We make tilt-and-turn windows and need a corner drive: the fitting in the sash's hardware groove that carries the handle's stroke round a corner and locks the sash nearby.
It is a volume item in a price-driven range, so cost matters a great deal.

1. Volume: 500,000 a year.
2. Groove: the upper step takes plates 16 mm wide and 2 mm thick, flush with the sash. Below it the groove is 12 mm wide, with its floor 12 mm under the sash edge. No extra milling at the corner.
3. Neighbouring plates start 100 mm from the corner on both edges. Countersunk 3.9 mm screws go in 6 mm either side of each joint.
4. Neighbouring drive rods are 8 x 2.5 mm, toothed on both edges at 1.5 mm pitch and cut to length on site. They must couple at any tooth, without tools.
5. Travel: 18 mm each way from the middle, 1:1, with built-in stops at most 3 mm beyond. Lost travel on reversal: at most 0.5 mm.
6. Rod force: 200 N in use, push and pull; 1,000 N without permanent damage.
7. Locking point: on the upright edge, 60 mm from the corner at mid-travel, 8 to 10 mm high, with a head that our keepers hook under. It carries 200 N from the gasket. Fitters adjust it at least 0.7 mm each way with an 11 mm spanner, and it must keep its setting.
8. On the top edge, a fixed run-up for the stay arm: 8 mm high, at least 25 mm long, between 15 and 55 mm from the corner.
9. Delivered at mid-travel, it stays there in handling, finds the middle again if moved, and slides by hand with at most 30 N.
10. Life: 10,000 handle cycles and 240 hours of salt spray.
11. The maker is a window-hardware shop. It cannot roll-form sections or coin deep relief into strip.

# The design

**What the groove allows**

The space is a slot 12 mm wide and 12 mm deep that turns a square corner. Through it must pass 18 mm of travel each way, at 200 N in both directions. I allow 19 mm each way: a rod cut between two teeth can sit 0.75 mm off, and the extra millimetre absorbs that.

The load cases are 200 N of rod force for life, 1,000 N once, and 200 N of gasket force sideways on the locking point.

**Turning the stroke through 90 degrees**

A bell crank swinging 45 degrees either way needs an arm of 19 / sin 45° = 27 mm. The groove is 12 mm deep, so the crank would need a pocket in the sash. A pinion between two racks is small enough, but each rack must stay in mesh over 38 mm. At one extreme its end would run 38 mm past the pinion and out of the sash.

A flexible band in a curved guide fits. The guide's arc has an outside radius of 19 mm. Its inner side comes no deeper than 9.8 mm from either face at the middle of the bend, so it clears the square corner of the sash.

**A band that bends and still pushes**

One strip 0.45 mm thick would strain 0.225 / 17.6 = 1.3% in that arc, which is past yield even for hard spring strip. Three leaves of 0.15 mm give the same section at 0.075 / 17.5 = 0.43%, or about 830 MPa. They are hard stainless 301, 9 mm wide. At 1,000 N the tension adds 1,000 / (9 x 0.45) = 247 MPa in the arc.

Pushing is harder than pulling. With a third of 200 N on it, a free leaf buckles over a length of about 8 mm. The guide therefore wraps both edges of the band all the way: a flat C, 11.8 mm wide, with lips curled in to leave a 6 mm mouth. Pulled, the band bears on the lips; pushed, it bears on the guide's back.

The gap under the lips is 0.7 mm, which leaves 0.25 mm over the stack. That play costs 0.25 x π/2 = 0.39 mm of travel on reversal, so it cannot grow much.

Two 3.5 mm rivets on each leg, just past the arc, take the band's thrust into the faceplate. At 1,000 N a pair sees about 50 MPa in shear.

**Rods beside fixed screws**

A rivet through the leaves, a spacer and the rod joins band to rod on each leg. The spacer is 5.6 mm across and runs in the guide's mouth.

The sash screws stand 6 mm either side of the plate joint, where the rod must slide. The rod therefore has a slot, and an acetal clip reaches through it. Both screws pass through the clip's web, which guides the rod sideways, while the clip's plate carries the rod's inner face. The slot is 5.6 mm wide in an 11.6 x 3 mm rod and leaves two 3 mm rails.

Between the screws there is room for a sprung finger in the web. Its nib drops into a notch in the rod at mid-travel, which gives the centre fixing without another piece.

**Coupling at any tooth**

The neighbouring rod drops between two cheeks with seven teeth each. The shop cannot coin such cheeks from the rod's strip, so they are die-cast in zinc round a notched tongue. At 1,000 N each of the 14 teeth carries 71 N.

A boss under each head stands 1.2 mm off the groove floor. If the head drops that far, 0.6 mm of mesh remains, nearly all at the teeth's tapered tips.

**An adjustable locking point**

An octagonal cam with a mushroom head turns on a pin. The bore is 0.8 mm off centre, so turning the cam moves its neck toward or away from the gasket. The head is 11 mm across flats for the spanner. A threaded adjuster would have to work crosswise in a space 12 mm wide.

The same pin is the rivet that joins band and rod on the upright leg. Its oblong collar runs in a faceplate slot, which stops it turning and takes the sideways force. The slot's ends are the travel stops.

Gasket force at half height tips the pin with 200 x 5.5 = 1,100 N mm. A foot on the faceplate and the rod's edge on the guide's curl resist this over about 9 mm, with some 120 N each. Both have 0.1 mm of play. The band's edge then moves about 0.1 mm, which just uses up its clearance under the lips.

A conical spring washer presses the cam on the foot with about 750 N. The keeper can turn the cam with 200 N x 0.8 mm = 0.16 N m, and roughly as much again from friction on the neck. The pin is spun down until the cam turns at 0.7 to 1.2 N m.

**Run-up for the stay**

A zinc block 8 mm high and 31 mm long along its top is peened into the top leg by two studs. It is separate from the band's load path.

**Making half a million**

Every piece comes from a die.

- Faceplate and rods: strip in progressive dies, S355 for the plate and S700MC for the rods, with round holes clear of bends and edges. The rods' rails, only 2.5 mm wide at the notch in 3 mm strip, need a piercing trial.
- Guide: DC01, which takes curls with an inside radius of 0.6 mm in 1 mm sheet. It is pressed to a U round the corner and pierced, then its lips are curled while it is still loose. Plating follows.
- Leaves: stamped, with one, two or three notches in one end, because their hole distances differ by about 0.24 mm.
- Pins, rivets, spacers and cam: cold headed; the cam's bore is drilled.
- Heads and block: die-cast with draft. Clips: moulded.

Steel pieces are zinc plated, except the stainless leaves. The only bought part is the spring washer, DIN 6796 M3, which comes with a zinc flake coating.

**Order of assembly**

1. Cast the heads on the plated rods.
2. Lay the guide in the faceplate, set its four rivets, and peen the block's studs through the guide's slot.
3. Stack and grease the leaves, and push them in from one end.
4. Pass the band rivet through the faceplate's access hole, add spacer and top rod, and upset it. Do the same on the upright leg with the cam pin, which goes in through its slot.
5. Push the clips through the rods and set their rivets.
6. Fit cam and washer, and spin the pin down to the turning torque.
7. Run the full stroke and leave the drive clicked in at the middle.

**Check against the brief**

- Volume and cost: every piece suits 500,000 a year; not costed.
- Groove: met for the plate, 16 x 2 mm, and for depth, 11.2 mm. Width is to be tested: the coupling heads are 11.8 mm wide, which leaves 0.1 mm a side, but the rods have 0.15 mm of side play, so a head may rub on the groove's wall. The heads must be narrower, by an amount that the rods' tilt decides.
- Joints and screws: met, with 100 mm legs and clip holes at 94 and 106 mm.
- Coupling: any tooth fits; the press-in force is to be tested.
- Travel: met, 19 mm each way at 1:1, with stops 1 mm past the handle's stroke.
- Lost travel: to be tested. The band's play gives 0.39 mm nominally, and about 0.49 mm if the guide's gap is 0.06 mm over size; any play at the coupling teeth adds to it. Only 0.11 mm is left for both, so the gap must be toleranced together with the teeth.
- 200 N in use: met for strength. The leaves see 830 + 49 MPa in the arc, under half their 1,900 MPa strength, and the rod about 104 MPa at its notch, where it yields at 700 MPa.
- 1,000 N: met for the rod by the sum below, with its centre notch to be tested. The guide's lips take 1,000 / 17.6 = 57 N per mm of arc, which stresses their curls to about 220 MPa; they should hold, as curling has hardened them. Not shown for the leaves in push, or for the teeth once a head has dropped to 0.6 mm of mesh; these must be worked out before release. The band pulls 3.4 mm off the rod's middle. At the centre notch one rail narrows to 2.5 mm but still carries half the load, so bending and tension add up to 500 x 3.4 / (2.5 x 3² / 6) + 500 / (2.5 x 3) = 520 MPa. S355 would yield there from about 680 N, and locally sooner. S500MC would hold only to about 960 N, so the rods are stamped from S700MC, which yields there from 700 / 520 x 1,000 = 1,350 N. The notch still needs a test at 1,000 N, and the harder strip wears the die sooner.
- Locking point: met for height (9 mm), adjustment (0.8 mm each way) and the 200 N. The pin is 60 mm from the corner, but at the middle setting the cam's middle is at 60.8 mm; the buyer must say whether the keepers allow that. With the keeper right under the head, the pin's 4 mm journal sees about 170 MPa in bending and 60 MPa from the washer, together below the some 300 MPa at which even annealed 23MnB4 yields. Keeping its setting is to be tested.
- Run-up: met, 8 mm high from 19.5 to 50.5 mm, with a lower step that ends at 52 mm.
- Centring and sliding force: to be tested. I estimate 15 to 30 N to leave the middle, depending on how the rods lie in their side play, so a nib at its upper limit may exceed 30 N, and the band's friction comes on top. The nibs must be lower or the fingers thinner. The fingers may take some set if the drive is stored off centre; their creep is still to be worked out.
- Life and salt spray: to be tested. The leaves' fatigue margin is small and has to be checked on the strip's fatigue curve. A guide at its tolerance limit may let the band touch under gasket load, so the 0.1 mm plays of foot and rod must shrink.
- Maker's limits: met; nothing is roll-formed or deeply coined. Curling the guide's lips round the arc still needs a trial in the press.

design.py (build123d, millimetres) builds the pieces and their assembly, and ends with product, the parts list, where each made piece names the folder of its shop programs. Its other words: bodies: what moves as one, the first standing still; joins: how the copies of a body hold; joints: a tree, each at 0 in the pose drawn; holds_by: the pair that keeps a setting, or hand, or load; flexible: thin and springy; stops: copies that meet at the end of a range; couples: gears, screws, belts and cables; followers: pushed along until they touch; order: each copy with the way it comes from, and how far; show: about six seconds of the product at work; stands: false if it is held, hung or bolted down; mounted: what a wall, door or bench holds; set: formed after fitting; part_of: the larger machine; in_place: wound, tied or threaded where it sits; limbs: a latch, tab or flap that bends as part of its piece; yearly: how many are made in a year; spec: the ratings, loads, sizes and flows of such a product.

FILE: design.py
from math import cos, radians, tan

from build123d import *


# Pieces are drawn on the top leg at mid-stroke: x runs from the corner, y across the groove, and
# z = 0 is the faceplate's outer face. A depth is measured inward from that face.
HANDLE_STROKE = 18  # a quarter turn of the window's handle, each way from the middle
OVERTRAVEL = 1  # takes up half a tooth of the coupling, and the tolerances
STROKE = HANDLE_STROKE + OVERTRAVEL
DRAFT = 1  # degrees, on cast and moulded walls
RUN = 0.15  # running play, a side
SLIDE_PLAY = 0.1  # between rod and curls, and under the cam pin's foot: these bear before the band does when the cam is tipped
RIVET_PLAY = 0.1  # of a hole over its rivet before that is set
EDGE_R = 0.3  # on the rims of rivet heads

# Faceplate, for the 16 mm upper step of the Eurogroove
LEG = 100
PLATE_W = 16
PLATE_T = 2
PLATE_BEND_R = 1.6
PLATE_CORNER_R = 1
SINK = 1.2  # depth of the 90 degree countersinks
SCREW_D = 4.2  # for 3.9 mm countersunk window screws
SCREW_SEAT_D = 5.2  # in the faceplate, whose countersink takes the 7.5 mm head of DIN 7982
ACCESS_D = 6.5  # lets the band rivet and its anvil in
SCREW_FROM_END = 6
SCREW_X = LEG - SCREW_FROM_END
NEXT_SCREW_X = LEG + SCREW_FROM_END  # holds the neighbouring faceplate

# Guide channel, for the 12 mm lower step of the Eurogroove
CHANNEL_W = 11.8
CHANNEL_T = 1
CHANNEL_GAP = 0.7  # room for the band under the lips' edges
CHANNEL_MOUTH = 6  # between the lips
FOLD_R = 0.6  # inside the curls
LIP_TILT = 35  # degrees by which the lips are curled on toward the floor
CHANNEL_R = 19  # outside of the arc
CHANNEL_END = 98
LIP_END = 96
CHANNEL_H = 2 * (CHANNEL_T + FOLD_R)
CHANNEL_FLOOR = PLATE_T + CHANNEL_T
ARC_X = PLATE_T + CHANNEL_R

# Steel rivets beside the arc on both legs, which take the band's thrust
FIXING_X = (25.5, 33)
FIXING_D = 3.5
FIXING_SINK = 0.6  # countersink in the channel's floor
FIXING_CLEAR = 0.1  # of the peened ends under that floor
FIXING_HOLE = FIXING_D + RIVET_PLAY
FIXING_END = CHANNEL_FLOOR - FIXING_CLEAR

# Band of spring leaves, which the arc bends to 830 MPa, about half their yield strength
LEAVES = ("Outer leaf-1", "Middle leaf-1", "Inner leaf-1")
LEAF_T = 0.15
LEAF_W = 9
LEAF_TAIL = 4.5  # past the rivet
LEAF_CORNER_R = 1.5
CODE_D, CODE_PITCH = 1, 2  # notches in one end tell the leaves apart
BAND_T = len(LEAVES) * LEAF_T
BAND_TOP = CHANNEL_FLOOR + RUN

# Cam pin, band rivet and their spacers
PIN_X = 60
PIN_D = 4
COLLAR = (6, 5.5, 1.5)  # length, width and corner: it runs in the slot, and so cannot turn
FOOT_D = 9.5  # across the slot, whose edges it overlaps by 1.85 however the cam is set
FOOT_T = 0.85
FOOT_LIFT = SLIDE_PLAY  # over the faceplate
TENON_D = 3  # for the spring washer
TENON_HEAD_D = 4.5
BAND_HEAD_H = 0.8
SPACER_D = 5.6  # reaches between the lips
PIN_HOLE = PIN_D + RIVET_PLAY
FOOT_TOP = FOOT_LIFT + FOOT_T
SLOT_W = COLLAR[1] + 2 * RUN
SLOT_L = COLLAR[0] + 2 * STROKE
CHANNEL_SLOT = (SLOT_L + 2, SLOT_W + 0.4)  # larger than the faceplate's, which guides and stops the cam

# Conical spring washer DIN 6796 for M3. It presses the cam on the pin's foot with some 750 N, and the cam turns at 0.7 to 1.2 N m
WASHER_D = (3.2, 7)
WASHER_T = 0.6
WASHER_CONE = 0.25  # unloaded
WASHER_SQUEEZE = 0.15  # the pin's tenon is spun down until the cam turns at that torque
SHOULDER_CLEAR = 0.2  # of the pin's shoulder under the cam's seat, so that the washer never lands on it

# Guide rivets, countersunk and semi-tubular
RIVET_X = 87
RIVET_D = 3
RIVET_BORE = 2
RIVET_BORE_L = 0.8
RIVET_RIM_D = 4.5
RIVET_RIM_H = 0.5
RIVET_HOLE = RIVET_D + RIVET_PLAY
CHANNEL_HOLES = [*[(x, FIXING_HOLE) for x in FIXING_X], (RIVET_X, RIVET_HOLE), (SCREW_X, SCREW_D)]

# Rods
ROD_START = 52
ROD_END = 153  # with its head
ROD_W = 11.6
ROD_T = 3
ROD_CORNER_R = 1.5
ROD_SINK = 1
TONGUE_X = (131, 134, 149)  # where the rod narrows, where the tongue in the head begins, and its end
TONGUE_W = 9.4
KEY = (4, 1.5)  # length and depth of the tongue's notches, which the head is cast into
ROD_TOP = PLATE_T + CHANNEL_H + SLIDE_PLAY
ROD_MIDDLE = ROD_TOP + ROD_T / 2
ROD_BOTTOM = ROD_TOP + ROD_T

# Coupling heads
HEAD_L = 18.5
HEAD_H = 3  # of the cheeks over the rod
HEAD_W = 11.8
NOSE = (2.5, 1)  # length and height of the chamfers under and beside the tip
RIDGE_Z = (0.9, 2.7)  # where the cheeks step in, over the rod's middle
RIDGE_H = 0.4  # height of each 45 degree step
RIDGE_IN = 0.4
JAW_W = 8.2  # for a toothed 8 x 2.5 mm drive rod
JAW_FLOOR = 0.8  # over the tongue
JAW_CHAMFER = 0.4
TEETH = 7
TOOTH_PITCH = 1.5
TOOTH_W = 1.1
TOOTH_H = 0.6
TOOTH_FLANK = 62  # degrees
TOOTH_LEAD = 0.9  # from this far under the cheeks' top it is pointed, to lead the drive rod in
PEG_FROM_TIP = 9.5
PEG_D = (9, 5)  # at its root and its end
PEG_H = 2.5
PEG_EDGE_R = 1.2
PEG_X = ROD_END - PEG_FROM_TIP

# Guide clips
CLIP_X = (83, 113.5)
CLIP_W = 11.6
CLIP_T = 2.6
CLIP_CORNER_R = 0.6
CLIP_NOSE_L = 2
CLIP_NOSE_W = 9
WEB_X = (84.5, 111.5)
WEB_W = 5.3
SCALLOP_X = (89.5, 105)
SCALLOP_R = 5
SCALLOP_H = 1
SLIT_X = 99
SLIT_W = 1.6
SLIT_H = 2
SLIT_FLANK = 84  # degrees
NOTCH_W = 2
CLIP_SCREW_D = 4
CLIP_SINK_D = 5
CLIP_SINK = 1.6
CLIP_TOP = ROD_BOTTOM + 2 * RUN
CLIP_BOTTOM = CLIP_TOP + CLIP_T
CLIP_SEAT = CLIP_BOTTOM - CLIP_SINK
ROD_SLOT_W = WEB_W + 2 * RUN
ROD_SLOT_L = WEB_X[1] - WEB_X[0] + 2 * STROKE + 4 * RUN

# Centre fixing: a sprung finger in each clip's web, whose nib rests in a notch of the rod at mid-stroke; the two let go at an estimated 15 to 30 N
FINGER_X = (96.5, 102.6)  # root and tip
FINGER_T = 0.8
FINGER_GAP = 1
FINGER_ROOT_R = 0.4
NIB_W = 1.6
NIB_H = 0.5  # over the web
NIB_FLANK = 55  # degrees
NIB_X = FINGER_X[1] - NIB_W / 2
FINGER_Y = WEB_W / 2 - FINGER_T

# Octagonal mushroom cam, for an 11 mm spanner
CAM_FLATS = 8
CAM_H = 9
CAM_HEAD_AF = 11
CAM_HEAD_H = 2
CAM_NECK_AF = 7.5
CAM_EDGE = 0.7  # chamfer on the head, and height of the cone under it
CAM_THROW = 0.8  # of the bore
CAM_BORE = 4.2
CAM_SINK_D = 7.3  # takes the spring washer
CAM_SINK = 1.4
CAM_HEAD_R = CAM_HEAD_AF / 2 / cos(radians(180 / CAM_FLATS))
CAM_NECK_R = CAM_NECK_AF / 2 / cos(radians(180 / CAM_FLATS))
CAM_NECK_TOP = CAM_H - CAM_HEAD_H - CAM_EDGE
CAM_SEAT = CAM_H - CAM_SINK
WASHER_Z = CAM_SEAT + WASHER_CONE - WASHER_SQUEEZE
SHOULDER = CAM_SEAT - SHOULDER_CLEAR
CAM_HEAD = [(0, CAM_NECK_TOP), (CAM_NECK_R, CAM_NECK_TOP), (CAM_HEAD_R, CAM_H - CAM_HEAD_H),
            (CAM_HEAD_R, CAM_H - CAM_EDGE), (CAM_HEAD_R - CAM_EDGE, CAM_H), (0, CAM_H)]  # radius and height, over its corners

# Support block
BLOCK_X = (19.5, 50.5)
BLOCK_H = 8
BLOCK_W = 10
BLOCK_WEB = 3.6
BLOCK_LIP = 2.6
BLOCK_FOOT = 1.4
BLOCK_RIB = 1.2
BLOCK_EDGE = 1
BLOCK_FILLET = (0.8, 0.4)  # at the corners and the floor of the side recesses
BLOCK_STEP = (1.5, 4.8)  # length and height of the web's end
STUD_X = (41, 47.5)  # peened in the faceplate through the channel's slot
STUD_SINK = 0.4  # so that the zinc spreads by a quarter only

TOP_LEG = Location()
SIDE_LEG = Plane(origin=(0, 0, 0), x_dir=(0, 0, -1), z_dir=(-1, 0, 0)).location
LEGS = (TOP_LEG, SIDE_LEG)
UPWARD = (Align.CENTER, Align.CENTER, Align.MIN)
DOWNWARD = (Align.CENTER, Align.CENTER, Align.MAX)


def at_depth(depth):
    return Plane.XY.offset(-depth)


def from_inside(x, depth):
    """The place of a hole that is sunk from the inner side."""
    return Pos(x, 0, -depth) * Rot(X=180)


def corner_path(depth, radius, top_end, side_end):
    """A line at one depth under both legs, rounded at the corner."""
    with BuildLine(Plane.XZ) as path:
        FilletPolyline((top_end, -depth), (depth, -depth), (depth, -side_end), radius=radius)
    return path.wire()


def end_corners(strip):
    """The four short edges at the ends of a strip that runs round the corner."""
    return strip.edges().filter_by(Axis.Z).group_by(Axis.X)[-1] + strip.edges().filter_by(Axis.X).group_by(Axis.Z)[0]


def make_faceplate():
    with BuildPart() as plate:
        with BuildSketch(Plane.YZ.offset(LEG)), Locations((0, -PLATE_T / 2)):
            Rectangle(PLATE_W, PLATE_T)
        sweep(path=corner_path(PLATE_T / 2, PLATE_BEND_R + PLATE_T / 2, LEG, LEG))
        fillet(end_corners(plate), PLATE_CORNER_R)
        with BuildSketch(SIDE_LEG), Locations((PIN_X, 0)):  # the cam pin's slot, whose ends stop the stroke
            RectangleRounded(SLOT_L, SLOT_W, COLLAR[2])
        extrude(amount=-PLATE_T, mode=Mode.SUBTRACT)
        for x, d in ((SCREW_X, SCREW_SEAT_D), (RIVET_X, RIVET_HOLE)):
            with Locations(*LEGS), Locations((x, 0)):
                CounterSinkHole(d / 2, d / 2 + SINK, PLATE_T, 90)
        with Locations(*LEGS), Locations(*[(x, 0) for x in FIXING_X]):
            CounterSinkHole(FIXING_HOLE / 2, FIXING_HOLE / 2 + SINK, PLATE_T, 90)
        with Locations(*[from_inside(x, PLATE_T) for x in STUD_X]):
            CounterSinkHole(FIXING_HOLE / 2, FIXING_HOLE / 2 + STUD_SINK, PLATE_T, 90)
        with Locations((PIN_X, 0)):
            Hole(ACCESS_D / 2, PLATE_T)
    return plate.part


def channel(section):
    """A section run round the corner, with the channel's slots, holes and cut-back lips."""
    with BuildPart() as guide:
        with BuildSketch(Plane.YZ.offset(CHANNEL_END)):
            add(section)
        sweep(path=corner_path(PLATE_T, CHANNEL_R, CHANNEL_END, CHANNEL_END))
        with BuildSketch(*[Plane(leg).offset(-PLATE_T) for leg in LEGS]):  # slot and holes
            with Locations((PIN_X, 0)):
                SlotOverall(*CHANNEL_SLOT)
            for x, d in CHANNEL_HOLES:
                with Locations((x, 0)):
                    Circle(d / 2)
        extrude(amount=-CHANNEL_T, mode=Mode.SUBTRACT)
        with Locations(*LEGS), Locations((LIP_END, 0, -CHANNEL_FLOOR)):
            Box(CHANNEL_END - LIP_END, CHANNEL_W, CHANNEL_W, align=(Align.MIN, Align.CENTER, Align.MAX), mode=Mode.SUBTRACT)
    return guide.part


def channel_section():
    """A flat C, whose lips are curled in and sized to a land over the band."""
    with BuildSketch() as section:
        with BuildLine():
            floor = PolarLine((0, -PLATE_T - CHANNEL_T / 2), (CHANNEL_W - CHANNEL_H) / 2, 0)
            curl = JernArc(floor @ 1, floor % 1, FOLD_R + CHANNEL_T / 2, -180 - LIP_TILT)
            PolarLine(curl @ 1, CHANNEL_H / 2, direction=curl % 1)
        trace(line_width=CHANNEL_T)
        mirror(about=Plane.YZ)
        with Locations((0, -CHANNEL_FLOOR)):
            Rectangle(CHANNEL_MOUTH, CHANNEL_H, align=(Align.CENTER, Align.MAX), mode=Mode.SUBTRACT)
            Rectangle(CHANNEL_W - CHANNEL_H, CHANNEL_GAP, align=(Align.CENTER, Align.MAX), mode=Mode.SUBTRACT)
    return section.sketch


def make_guide_channel():
    with BuildPart() as guide:
        add(channel(channel_section()))
        with Locations(*LEGS), Locations(*[from_inside(x, CHANNEL_FLOOR) for x in FIXING_X]):
            CounterSinkHole(FIXING_HOLE / 2, FIXING_HOLE / 2 + FIXING_SINK, CHANNEL_T, 90)
    return guide.part


def leaf_depth(layer):
    return BAND_TOP + (layer + 0.5) * LEAF_T


def leaf(layer):
    """One leaf of the band, sprung round the arc; layer 0 is the outermost and longest, and has one notch."""
    depth, end = leaf_depth(layer), PIN_X + LEAF_TAIL
    with BuildPart() as strip:
        with BuildSketch(Plane.YZ.offset(end)), Locations((0, -depth)):
            Rectangle(LEAF_W, LEAF_T)
        sweep(path=corner_path(depth, ARC_X - depth, end, end))
        fillet(end_corners(strip), LEAF_CORNER_R)
        with Locations(*LEGS), Locations((PIN_X, 0, -depth)):
            Hole(PIN_HOLE / 2, LEAF_T)
        with Locations((end, 0, -depth)), GridLocations(0, CODE_PITCH, 1, layer + 1):
            Hole(CODE_D / 2, LEAF_T)
    return strip.part


def make_outer_leaf():
    return leaf(0)


def make_middle_leaf():
    return leaf(1)


def make_inner_leaf():
    return leaf(2)


def nib():
    """The outline of the clip's nib, and of the rod's notch."""
    with BuildSketch() as outline, Locations((NIB_X, WEB_W / 2)):
        Trapezoid(NIB_W, NIB_H, NIB_FLANK, align=(Align.CENTER, Align.MIN))
    return outline.sketch


def make_rod():
    """A flat strip, with a slot for the clip's web and a notched tongue for its head."""
    half = [(ROD_START, ROD_W / 2), (TONGUE_X[0], ROD_W / 2), (TONGUE_X[1], TONGUE_W / 2), (TONGUE_X[2], TONGUE_W / 2)]
    with BuildPart() as rod:
        with BuildSketch(at_depth(ROD_TOP)):
            Polygon(*[(x, -y) for x, y in half], *reversed(half), align=None)
            fillet(vertices(), ROD_CORNER_R)
            with Locations((PEG_X, 0)), GridLocations(0, TONGUE_W, 1, 2):
                SlotOverall(KEY[0], 2 * KEY[1], mode=Mode.SUBTRACT)
            with Locations((sum(WEB_X) / 2, 0)):
                SlotOverall(ROD_SLOT_L, ROD_SLOT_W, mode=Mode.SUBTRACT)
            with Locations((0, RUN)):  # centre notch
                add(nib(), mode=Mode.SUBTRACT)
        extrude(amount=-ROD_T)
        with Locations(from_inside(PIN_X, ROD_BOTTOM)):
            CounterSinkHole(PIN_HOLE / 2, PIN_HOLE / 2 + ROD_SINK, ROD_T, 90)
    return rod.part


def tooth():
    """It stands on the jaw's floor against a cheek, and ends in a point."""
    high = HEAD_H - JAW_FLOOR
    with BuildPart() as piece:
        for z, size in ((0, 1), (high - TOOTH_LEAD, 0.9), (high - JAW_CHAMFER, 0.2)):
            with BuildSketch(Plane.XY.offset(z)):
                Trapezoid(size * TOOTH_W, size * TOOTH_H, TOOTH_FLANK, rotation=90, align=(Align.CENTER, Align.MIN))
        loft(ruled=True)
    return piece.part


def make_coupling_head():
    """Two ridged cheeks with sloping ends and a toothed jaw between them, cast round the rod's tongue."""
    back, half, lean = ROD_END - HEAD_L, ROD_T / 2, tan(radians(DRAFT))
    top, floor = half + HEAD_H, half + JAW_FLOOR
    steps = [(0, 0), (RIDGE_Z[0], 0), (RIDGE_Z[0] + RIDGE_H, 1), (RIDGE_Z[1], 1), (RIDGE_Z[1] + RIDGE_H, 2), (top, 2)]
    side = [(HEAD_W / 2 - n * RIDGE_IN - abs(z) * lean, z) for z, n in [(-half, 0), *steps]]
    side += [(JAW_W / 2 + JAW_CHAMFER, top), (JAW_W / 2, top - JAW_CHAMFER), (JAW_W / 2, floor)]
    with BuildPart() as head:
        with BuildSketch(Plane.YZ.offset(back)), Locations((0, -ROD_MIDDLE)):
            Polygon(*side, *[(-y, z) for y, z in reversed(side)], align=None)
        extrude(amount=HEAD_L)
        with BuildSketch(Plane.XZ), Locations((0, -ROD_MIDDLE)):
            Polygon((back, 0), (back + half, -half), (ROD_END - NOSE[0], -half), (ROD_END, NOSE[1] - half),
                    (ROD_END, half), (ROD_END - HEAD_H, top), (back + top, top), align=None)
        extrude(amount=HEAD_W, both=True, mode=Mode.INTERSECT)
        with BuildSketch(at_depth(ROD_MIDDLE)):  # facets beside the tip
            Polygon((ROD_END - NOSE[0], HEAD_W / 2), (ROD_END + NOSE[0], HEAD_W / 2 - 2 * NOSE[1]), (ROD_END + NOSE[0], HEAD_W), align=None)
            mirror(about=Plane.XZ)
        extrude(amount=top, both=True, taper=-DRAFT, mode=Mode.SUBTRACT)
        with Locations((back + (HEAD_L + half) / 2, 0, floor - ROD_MIDDLE)):
            with PolarLocations(JAW_W / 2, 2, start_angle=90), GridLocations(0, TOOTH_PITCH, 1, TEETH):
                add(tooth())
        with Locations(from_inside(PEG_X, ROD_BOTTOM)):  # peg: meets the groove's floor before the teeth can leave their mesh
            Cone(PEG_D[0] / 2, PEG_D[1] / 2, PEG_H, align=UPWARD)
        fillet(edges().group_by(Axis.Z)[0], PEG_EDGE_R)
        add(make_rod(), mode=Mode.SUBTRACT)
    return head.part


def make_guide_clip():
    length = CLIP_X[1] - CLIP_X[0]
    with BuildPart() as clip:
        with BuildSketch(at_depth(CLIP_TOP)), Locations((CLIP_X[0], 0)):  # plate that carries the rod
            RectangleRounded(length - CLIP_NOSE_L, CLIP_W, CLIP_CORNER_R, align=(Align.MIN, Align.CENTER))
            RectangleRounded(length, CLIP_NOSE_W, CLIP_CORNER_R, align=(Align.MIN, Align.CENTER))
        extrude(amount=-CLIP_T, taper=DRAFT)
        with BuildSketch(at_depth(CLIP_TOP)), Locations((sum(WEB_X) / 2, 0)):  # web through the rod's slot
            SlotOverall(WEB_X[1] - WEB_X[0], WEB_W)
        extrude(amount=CLIP_TOP - PLATE_T, taper=DRAFT / 2)
        with BuildSketch(Plane.XZ):
            with Locations((CHANNEL_END + RUN, -PLATE_T)):  # step for the channel's back
                Rectangle(length, CHANNEL_T, align=Align.MAX)
            with Locations((NEXT_SCREW_X, -PLATE_T)):
                RegularPolygon(NOTCH_W / 2, 4)
            with Locations(*[(x, SCALLOP_H - SCALLOP_R - CLIP_BOTTOM) for x in SCALLOP_X]):
                Circle(SCALLOP_R)
            with Locations((SLIT_X, -CLIP_BOTTOM)):
                Trapezoid(SLIT_W, SLIT_H, SLIT_FLANK, align=(Align.CENTER, Align.MIN))
        extrude(amount=CLIP_W, both=True, mode=Mode.SUBTRACT)
        reach = FINGER_X[1] - FINGER_X[0] + FINGER_GAP
        with BuildSketch(at_depth(CLIP_TOP)), Locations((FINGER_X[0], FINGER_Y - FINGER_GAP)):  # window under the finger
            Rectangle(reach, FINGER_GAP + FINGER_T + NIB_H + RUN, align=Align.MIN)
        extrude(amount=-CLIP_T, taper=-DRAFT, mode=Mode.SUBTRACT)
        with BuildSketch(at_depth(CLIP_TOP)), Locations((FINGER_X[0] + reach, FINGER_Y - FINGER_GAP)):  # frees the finger
            Rectangle(reach, FINGER_GAP, align=(Align.MAX, Align.MIN))
            Rectangle(FINGER_GAP, WEB_W, align=(Align.MAX, Align.MIN))
            fillet(vertices().group_by(Axis.X)[0], FINGER_ROOT_R)
        extrude(amount=CLIP_TOP, taper=-DRAFT / 2, mode=Mode.SUBTRACT)
        with BuildSketch(at_depth(CLIP_TOP)):
            add(nib())
            with Locations((NIB_X, WEB_W / 2)):
                Rectangle(NIB_W, FINGER_T / 2, align=(Align.CENTER, Align.MAX))
        extrude(amount=CLIP_TOP - ROD_TOP, taper=DRAFT / 2)
        with Locations((SCREW_X, 0), (NEXT_SCREW_X, 0)):
            Hole(CLIP_SCREW_D / 2, CLIP_BOTTOM)
        with Locations(from_inside(RIVET_X, CLIP_BOTTOM)):
            CounterBoreHole(RIVET_HOLE / 2, CLIP_SINK_D / 2, CLIP_SINK, CLIP_BOTTOM)
    return clip.part


def make_cam():
    """About the middle of its octagons; the bore lies off it, toward the corner."""
    with BuildPart() as cam:
        with BuildSketch(Plane.XZ):
            Polygon(*CAM_HEAD, align=None)
        revolve(axis=Axis.Z)
        with BuildSketch():
            RegularPolygon(CAM_HEAD_R, CAM_FLATS, rotation=180 / CAM_FLATS)
        extrude(amount=CAM_H, mode=Mode.INTERSECT)
        with BuildSketch(Plane.XY.offset(FOOT_TOP)):
            RegularPolygon(CAM_NECK_R, CAM_FLATS, rotation=180 / CAM_FLATS)
        extrude(amount=CAM_NECK_TOP - FOOT_TOP)
        with Locations((-CAM_THROW, 0, CAM_H)):
            CounterBoreHole(CAM_BORE / 2, CAM_SINK_D / 2, CAM_SINK)
    return cam.part

def make_spring_washer():
    """Unloaded, with its inner edge on z = 0."""
    inner, outer = (d / 2 for d in WASHER_D)
    with BuildPart() as washer:
        with BuildSketch(Plane.XZ):
            Polygon((inner, 0), (outer, -WASHER_CONE), (outer, WASHER_T - WASHER_CONE), (inner, WASHER_T), align=None)
        revolve(axis=Axis.Z)
    return washer.part

def make_band_spacer():
    with BuildPart() as spacer:
        with BuildSketch(at_depth(ROD_TOP)):
            Circle(SPACER_D / 2)
            Circle(PIN_HOLE / 2, mode=Mode.SUBTRACT)
        extrude(amount=ROD_TOP - BAND_TOP - BAND_T)
    return spacer.part


def pin_tail():
    """As set: swollen to fill the holes of band, spacer and rod, and flush in the rod's countersink."""
    with BuildPart() as tail, Locations((0, 0, -ROD_BOTTOM)):
        Cylinder(PIN_HOLE / 2, ROD_BOTTOM - BAND_TOP, align=UPWARD)
        Cone(PIN_HOLE / 2 + ROD_SINK, PIN_HOLE / 2, ROD_SINK, align=UPWARD)
    return tail.part


def make_band_rivet():
    with BuildPart() as rivet:
        with Locations((0, 0, -BAND_TOP)):
            Cylinder(COLLAR[1] / 2, BAND_HEAD_H, align=UPWARD)
        fillet(edges().group_by(Axis.Z)[-1], EDGE_R)
        add(pin_tail())
    return rivet.part


def pin_body():
    """The collar clamps the band on its spacer, the foot carries the cam, and the journal ends just under the washer."""
    with BuildPart() as body:
        with BuildSketch(at_depth(BAND_TOP)):
            RectangleRounded(*COLLAR)
        extrude(amount=BAND_TOP + FOOT_LIFT)
        with BuildSketch(Plane.XY.offset(FOOT_LIFT)):
            Circle(FOOT_D / 2)
            Rectangle(COLLAR[0], FOOT_D, mode=Mode.INTERSECT)
        extrude(amount=FOOT_T)
        Cylinder(PIN_D / 2, SHOULDER, align=UPWARD)
    return body.part


def make_cam_pin():
    with BuildPart() as pin:
        add(pin_body())
        Cylinder(TENON_D / 2, CAM_H, align=UPWARD)
        with Locations((0, 0, CAM_H)):  # upset on the washer
            Cylinder(TENON_HEAD_D / 2, CAM_H - WASHER_Z - WASHER_T, align=DOWNWARD)
        fillet(edges().group_by(Axis.Z)[-1], EDGE_R)
        add(pin_tail())
    return pin.part


def peened_shank(end, sink):
    """A shank that fills its hole from the faceplate's outer face to the depth end, and a countersink there."""
    with BuildPart() as shank, Locations((0, 0, -end)):
        Cylinder(FIXING_HOLE / 2, end, align=UPWARD)
        Cone(FIXING_HOLE / 2 + sink, FIXING_HOLE / 2, sink, align=UPWARD)
    return shank.part


def make_channel_rivet():
    with BuildPart() as rivet:
        Cone(FIXING_HOLE / 2, FIXING_HOLE / 2 + SINK, SINK, align=DOWNWARD)
        add(peened_shank(FIXING_END, FIXING_SINK - FIXING_CLEAR))
    return rivet.part


def make_guide_rivet():
    with BuildPart() as rivet:
        Cone(RIVET_D / 2, RIVET_D / 2 + SINK, SINK, align=DOWNWARD)
        Cylinder(RIVET_D / 2, CLIP_SEAT, align=DOWNWARD)
        with Locations((0, 0, -CLIP_SEAT)):  # the hollow end, rolled over in the clip
            Cylinder(RIVET_RIM_D / 2, RIVET_RIM_H, align=DOWNWARD)
        fillet(edges().group_by(Axis.Z)[0], EDGE_R)
        with Locations((0, 0, -CLIP_SEAT)):
            Hole(RIVET_BORE / 2, RIVET_BORE_L)
    return rivet.part


def block_body():
    """An I of lip, web and foot, closed by a rib at the corner's end."""
    length = BLOCK_X[1] - BLOCK_X[0]
    with BuildPart() as block:
        with BuildSketch(Plane.XZ), Locations((BLOCK_X[0], 0)):
            Rectangle(length, BLOCK_H, align=Align.MIN)
        extrude(amount=BLOCK_W / 2, both=True, taper=DRAFT)
        chamfer(edges().filter_by(Axis.X).group_by(Axis.Z)[-2], BLOCK_EDGE)
        with BuildPart(mode=Mode.SUBTRACT):  # a recess in each side
            with BuildSketch(Plane.XZ.offset(BLOCK_WEB / 2)), Locations((BLOCK_X[0] + BLOCK_RIB, BLOCK_FOOT)):
                RectangleRounded(length, BLOCK_H - BLOCK_LIP - BLOCK_FOOT, BLOCK_FILLET[0], align=Align.MIN)
            extrude(amount=BLOCK_W / 2, taper=-2 * DRAFT)
            fillet(edges().group_by(Axis.Y)[-1], BLOCK_FILLET[1])
            mirror(about=Plane.XZ)
        with BuildSketch(Plane.XZ), Locations((BLOCK_X[1], 0)):
            Rectangle(2 * BLOCK_STEP[0], BLOCK_STEP[1], align=(Align.CENTER, Align.MIN))
        extrude(amount=BLOCK_WEB / 2, both=True, taper=DRAFT)
    return block.part


def make_support_block():
    with BuildPart() as block:
        add(block_body())
        with Locations(*[(x, 0) for x in STUD_X]):
            Cylinder(FIXING_HOLE / 2, BLOCK_FOOT / 2, align=UPWARD)
            add(peened_shank(PLATE_T, STUD_SINK))
    return block.part


HEIGHT = ROD_END
CAM_Z = HEIGHT - PIN_X
TOP = Pos(0, 0, HEIGHT)
SIDE = TOP * SIDE_LEG
ENDS = [-STROKE, STROKE]
FINGER_ROOT = Pos(FINGER_X[0], FINGER_Y + FINGER_T / 2, -ROD_MIDDLE)
FINGER_BOX = [[FINGER_X[0], FINGER_Y - RUN, -CLIP_TOP - RUN], [FINGER_X[1] + RUN, WEB_W / 2 + NIB_H + RUN / 2, 0]]

if __name__ == "__main__":
    rod, head, spacer, clip = make_rod(), make_coupling_head(), make_band_spacer(), make_guide_clip()
    rivet, short_rivet = make_guide_rivet(), make_channel_rivet()
    assembly = Compound(children=[
        TOP * make_faceplate(),  # Faceplate-1
        TOP * make_support_block(),  # Support block-1
        TOP * make_guide_channel(),  # Guide channel-1
        *[leg * Pos(x, 0) * short_rivet for leg in (TOP, SIDE) for x in FIXING_X],  # Channel rivet
        TOP * make_outer_leaf(),  # Outer leaf-1
        TOP * make_middle_leaf(),  # Middle leaf-1
        TOP * make_inner_leaf(),  # Inner leaf-1
        *[leg * rod for leg in (TOP, SIDE)],  # Rod
        *[leg * head for leg in (TOP, SIDE)],  # Coupling head
        *[leg * Pos(PIN_X, 0) * spacer for leg in (TOP, SIDE)],  # Band spacer
        *[leg * clip for leg in (TOP, SIDE)],  # Guide clip
        *[leg * Pos(RIVET_X, 0) * rivet for leg in (TOP, SIDE)],  # Guide rivet
        TOP * Pos(PIN_X, 0) * make_band_rivet(),  # Band rivet-1
        SIDE * Pos(PIN_X, 0) * make_cam_pin(),  # Cam pin-1
        SIDE * Pos(PIN_X + CAM_THROW, 0) * make_cam(),  # Cam-1
        SIDE * Pos(PIN_X, 0, WASHER_Z) * make_spring_washer(),  # Spring washer-1
    ])

# The strip is 1.4310 +C1900 to EN 10151 (Rm 1900 to 2200 MPa), with dressed edges, and the leaves are stress relieved
LEAF_STEEL = {"material": "stainless spring steel 301", "finish": "stainless steel", "flexible": True}
HEADED_STEEL = {"material": "cold-heading steel C10C", "finish": "zinc steel"}
PIN_STEEL = {"material": "bolt steel 23MnB4", "finish": "zinc steel", "set": True}

product = {
    "name": "Window corner drive",
    "yearly": 500000,
    "part_of": "tilt-and-turn window sash",
    "stands": False,
    "mounted": ["Faceplate-1"],
    "pieces": {
        "Faceplate": {"folder": "faceplate", "material": "structural steel S355", "finish": "zinc steel"},
        "Support block": {"folder": "support_block", "material": "zinc", "finish": "zinc", "set": True},
        # A forming grade, which takes curls of 0.6 of its thickness. The band's 1000 N stress them to 220 MPa, where curling has hardened them.
        "Guide channel": {"folder": "guide_channel", "material": "steel DC01", "finish": "zinc steel"},
        "Channel rivet": {"folder": "channel_rivet", **HEADED_STEEL, "set": True},
        "Outer leaf": {"folder": "outer_leaf", **LEAF_STEEL},
        "Middle leaf": {"folder": "middle_leaf", **LEAF_STEEL},
        "Inner leaf": {"folder": "inner_leaf", **LEAF_STEEL},
        # The band's 1000 N stress the rod to 520 MPa at its centre notch, too much for S355 or S500MC
        "Rod": {"folder": "rod", "material": "high-strength steel S700MC", "finish": "zinc steel"},
        # No die here coins cheeks and teeth out of the rod's own strip, so they are cast on
        "Coupling head": {"folder": "coupling_head", "material": "zinc", "finish": "zinc steel"},
        "Band spacer": {"folder": "band_spacer", **HEADED_STEEL},
        "Guide clip": {"folder": "guide_clip", "material": "acetal (POM)", "finish": "black plastic"},
        "Guide rivet": {"folder": "guide_rivet", **HEADED_STEEL, "set": True},
        "Band rivet": {"folder": "band_rivet", **PIN_STEEL},
        "Cam pin": {"folder": "cam_pin", **PIN_STEEL},
        "Cam": {"folder": "cam", **HEADED_STEEL},
        "Spring washer": {"bought": "conical spring washer DIN 6796 M3, 7 x 3.2 x 0.6, 750 N, zinc flake", "material": "spring steel",
                          "finish": "zinc steel", "grams": 0.15, "flexible": True},
    },
    "bodies": {
        "frame": ["Faceplate-1"],
        "top rod": ["Rod-1", "Coupling head-1", "Band spacer-1", "Band rivet-1"],
        "side rod": ["Rod-2", "Coupling head-2", "Band spacer-2", "Cam pin-1", "Spring washer-1"],
        "cam": ["Cam-1"],
    },
    "joins": [
        ["Support block-1", "Faceplate-1", "stake"],
        *[[f"Channel rivet-{n}", "Guide channel-1", "stake"] for n in (1, 2, 3, 4)],
        *[[f"Guide rivet-{n}", f"Guide clip-{n}", "stake"] for n in (1, 2)],
        *[[f"Coupling head-{n}", f"Rod-{n}", "overmould"] for n in (1, 2)],
        ["Band rivet-1", "Rod-1", "stake"],
        ["Cam pin-1", "Rod-2", "stake"],
        ["Cam pin-1", "Spring washer-1", "stake"],
    ],
    "joints": [
        {"name": "drive", "type": "slide", "on": "frame", "moves": "side rod", "at": [ROD_MIDDLE, 0, CAM_Z], "axis": [0, 0, 1],
         "range": ENDS, "holds_by": ["finger 2", "Rod-2"]},
        {"name": "output", "type": "slide", "on": "frame", "moves": "top rod", "at": [PIN_X, 0, HEIGHT - ROD_MIDDLE], "axis": [1, 0, 0],
         "range": ENDS},
        {"name": "adjust", "type": "hinge", "on": "side rod", "moves": "cam", "at": [0, 0, CAM_Z], "axis": [1, 0, 0],
         "holds_by": ["Spring washer-1", "Cam-1"]},
    ],
    "stops": [{"joint": "drive", "at": end, "between": ["Cam pin-1", "Faceplate-1"]} for end in ENDS],
    "limbs": [{"name": f"finger {n}", "of": f"Guide clip-{n}", "box": FINGER_BOX, "range": [0, 8],
               "at": list((leg * FINGER_ROOT).position), "axis": list(-Plane(leg).z_dir)} for n, leg in ((1, TOP), (2, SIDE))],
    "followers": [{"joint": f"finger {n}", "between": [f"finger {n}", f"Rod-{n}"], "toward": -1} for n in (1, 2)],
    # The band passes the stroke from one pin to the other, in push and pull; either rod may drive.
    "couples": [{"follows": "output", "drive": "drive", "ratio": 1, "between": ["Band rivet-1", "Cam pin-1"]}],
    "order": [
        *[{"group": f"rod {n}", "steps": [{"put": [f"Rod-{n}"]}, {"put": [f"Coupling head-{n}"], "from": way, "travel": 20}]}
          for n, way in ((1, [1, 0, 0]), (2, [0, 0, -1]))],  # the heads are cast on
        {"put": ["Faceplate-1"]},
        {"put": ["Guide channel-1"], "from": [1, 0, -1], "travel": 20},
        {"put": ["Channel rivet-1", "Channel rivet-2"], "from": [0, 0, 1], "travel": 10},
        {"put": ["Channel rivet-3", "Channel rivet-4"], "from": [-1, 0, 0], "travel": 10},
        {"put": ["Support block-1"], "from": [0, 0, 1], "travel": 10},
        *[{"put": [name], "in_place": "threaded"} for name in LEAVES],  # stacked by their notches, greased, and pushed in from the end of a leg
        {"put": ["Band rivet-1"], "from": [0, 0, 1], "travel": 15},
        {"put": ["Band spacer-1"], "from": [0, 0, -1], "travel": 15},
        {"put": ["@rod 1"], "from": [0, 0, -1], "travel": 15},
        {"put": ["Cam pin-1"], "from": [-1, 0, 0], "travel": 20},
        {"put": ["Band spacer-2"], "from": [1, 0, 0], "travel": 15},
        {"put": ["@rod 2"], "from": [1, 0, 0], "travel": 15},
        {"put": ["Guide clip-1"], "from": [0, 0, -1], "travel": 15},
        {"put": ["Guide rivet-1"], "from": [0, 0, 1], "travel": 15},
        {"put": ["Guide clip-2"], "from": [1, 0, 0], "travel": 15},
        {"put": ["Guide rivet-2"], "from": [-1, 0, 0], "travel": 15},
        {"put": ["Cam-1"], "from": [-1, 0, 0], "travel": 15},
        {"put": ["Spring washer-1"], "from": [-1, 0, 0], "travel": 15},  # the pin's tenon is spun down on it, to the cam's turning torque
    ],
    "show": [
        {"move": {"drive": ENDS[0]}, "seconds": 1.2},
        {"move": {"drive": ENDS[1]}, "seconds": 2},
        {"move": {"drive": 0}, "seconds": 1.2},
        {"move": {"adjust": 90}, "seconds": 0.8},
        {"move": {"adjust": 0}, "seconds": 0.8},
    ],
    "spec": {
        "size": [None, PLATE_W, None],
        "grams": 130,
        "work": [{"drive": "drive", "by": "arm", "out": "output", "travel": 2 * STROKE, "newtons": 200}],
        # The 1000 N come in at one jaw and leave at the other; the cam takes the gasket's pressure.
        "loads": [{"joint": "drive", "newtons": 1000},
                  {"on": "Coupling head-2", "newtons": 1000, "way": [0, 0, -1], "at": [ROD_TOP - (HEAD_H + JAW_FLOOR) / 2, 0, HEAD_L / 2]},
                  {"on": "Cam-1", "newtons": 200, "way": [0, 1, 0], "at": [-CAM_H / 2, -CAM_NECK_AF / 2, CAM_Z]}],
    },
}
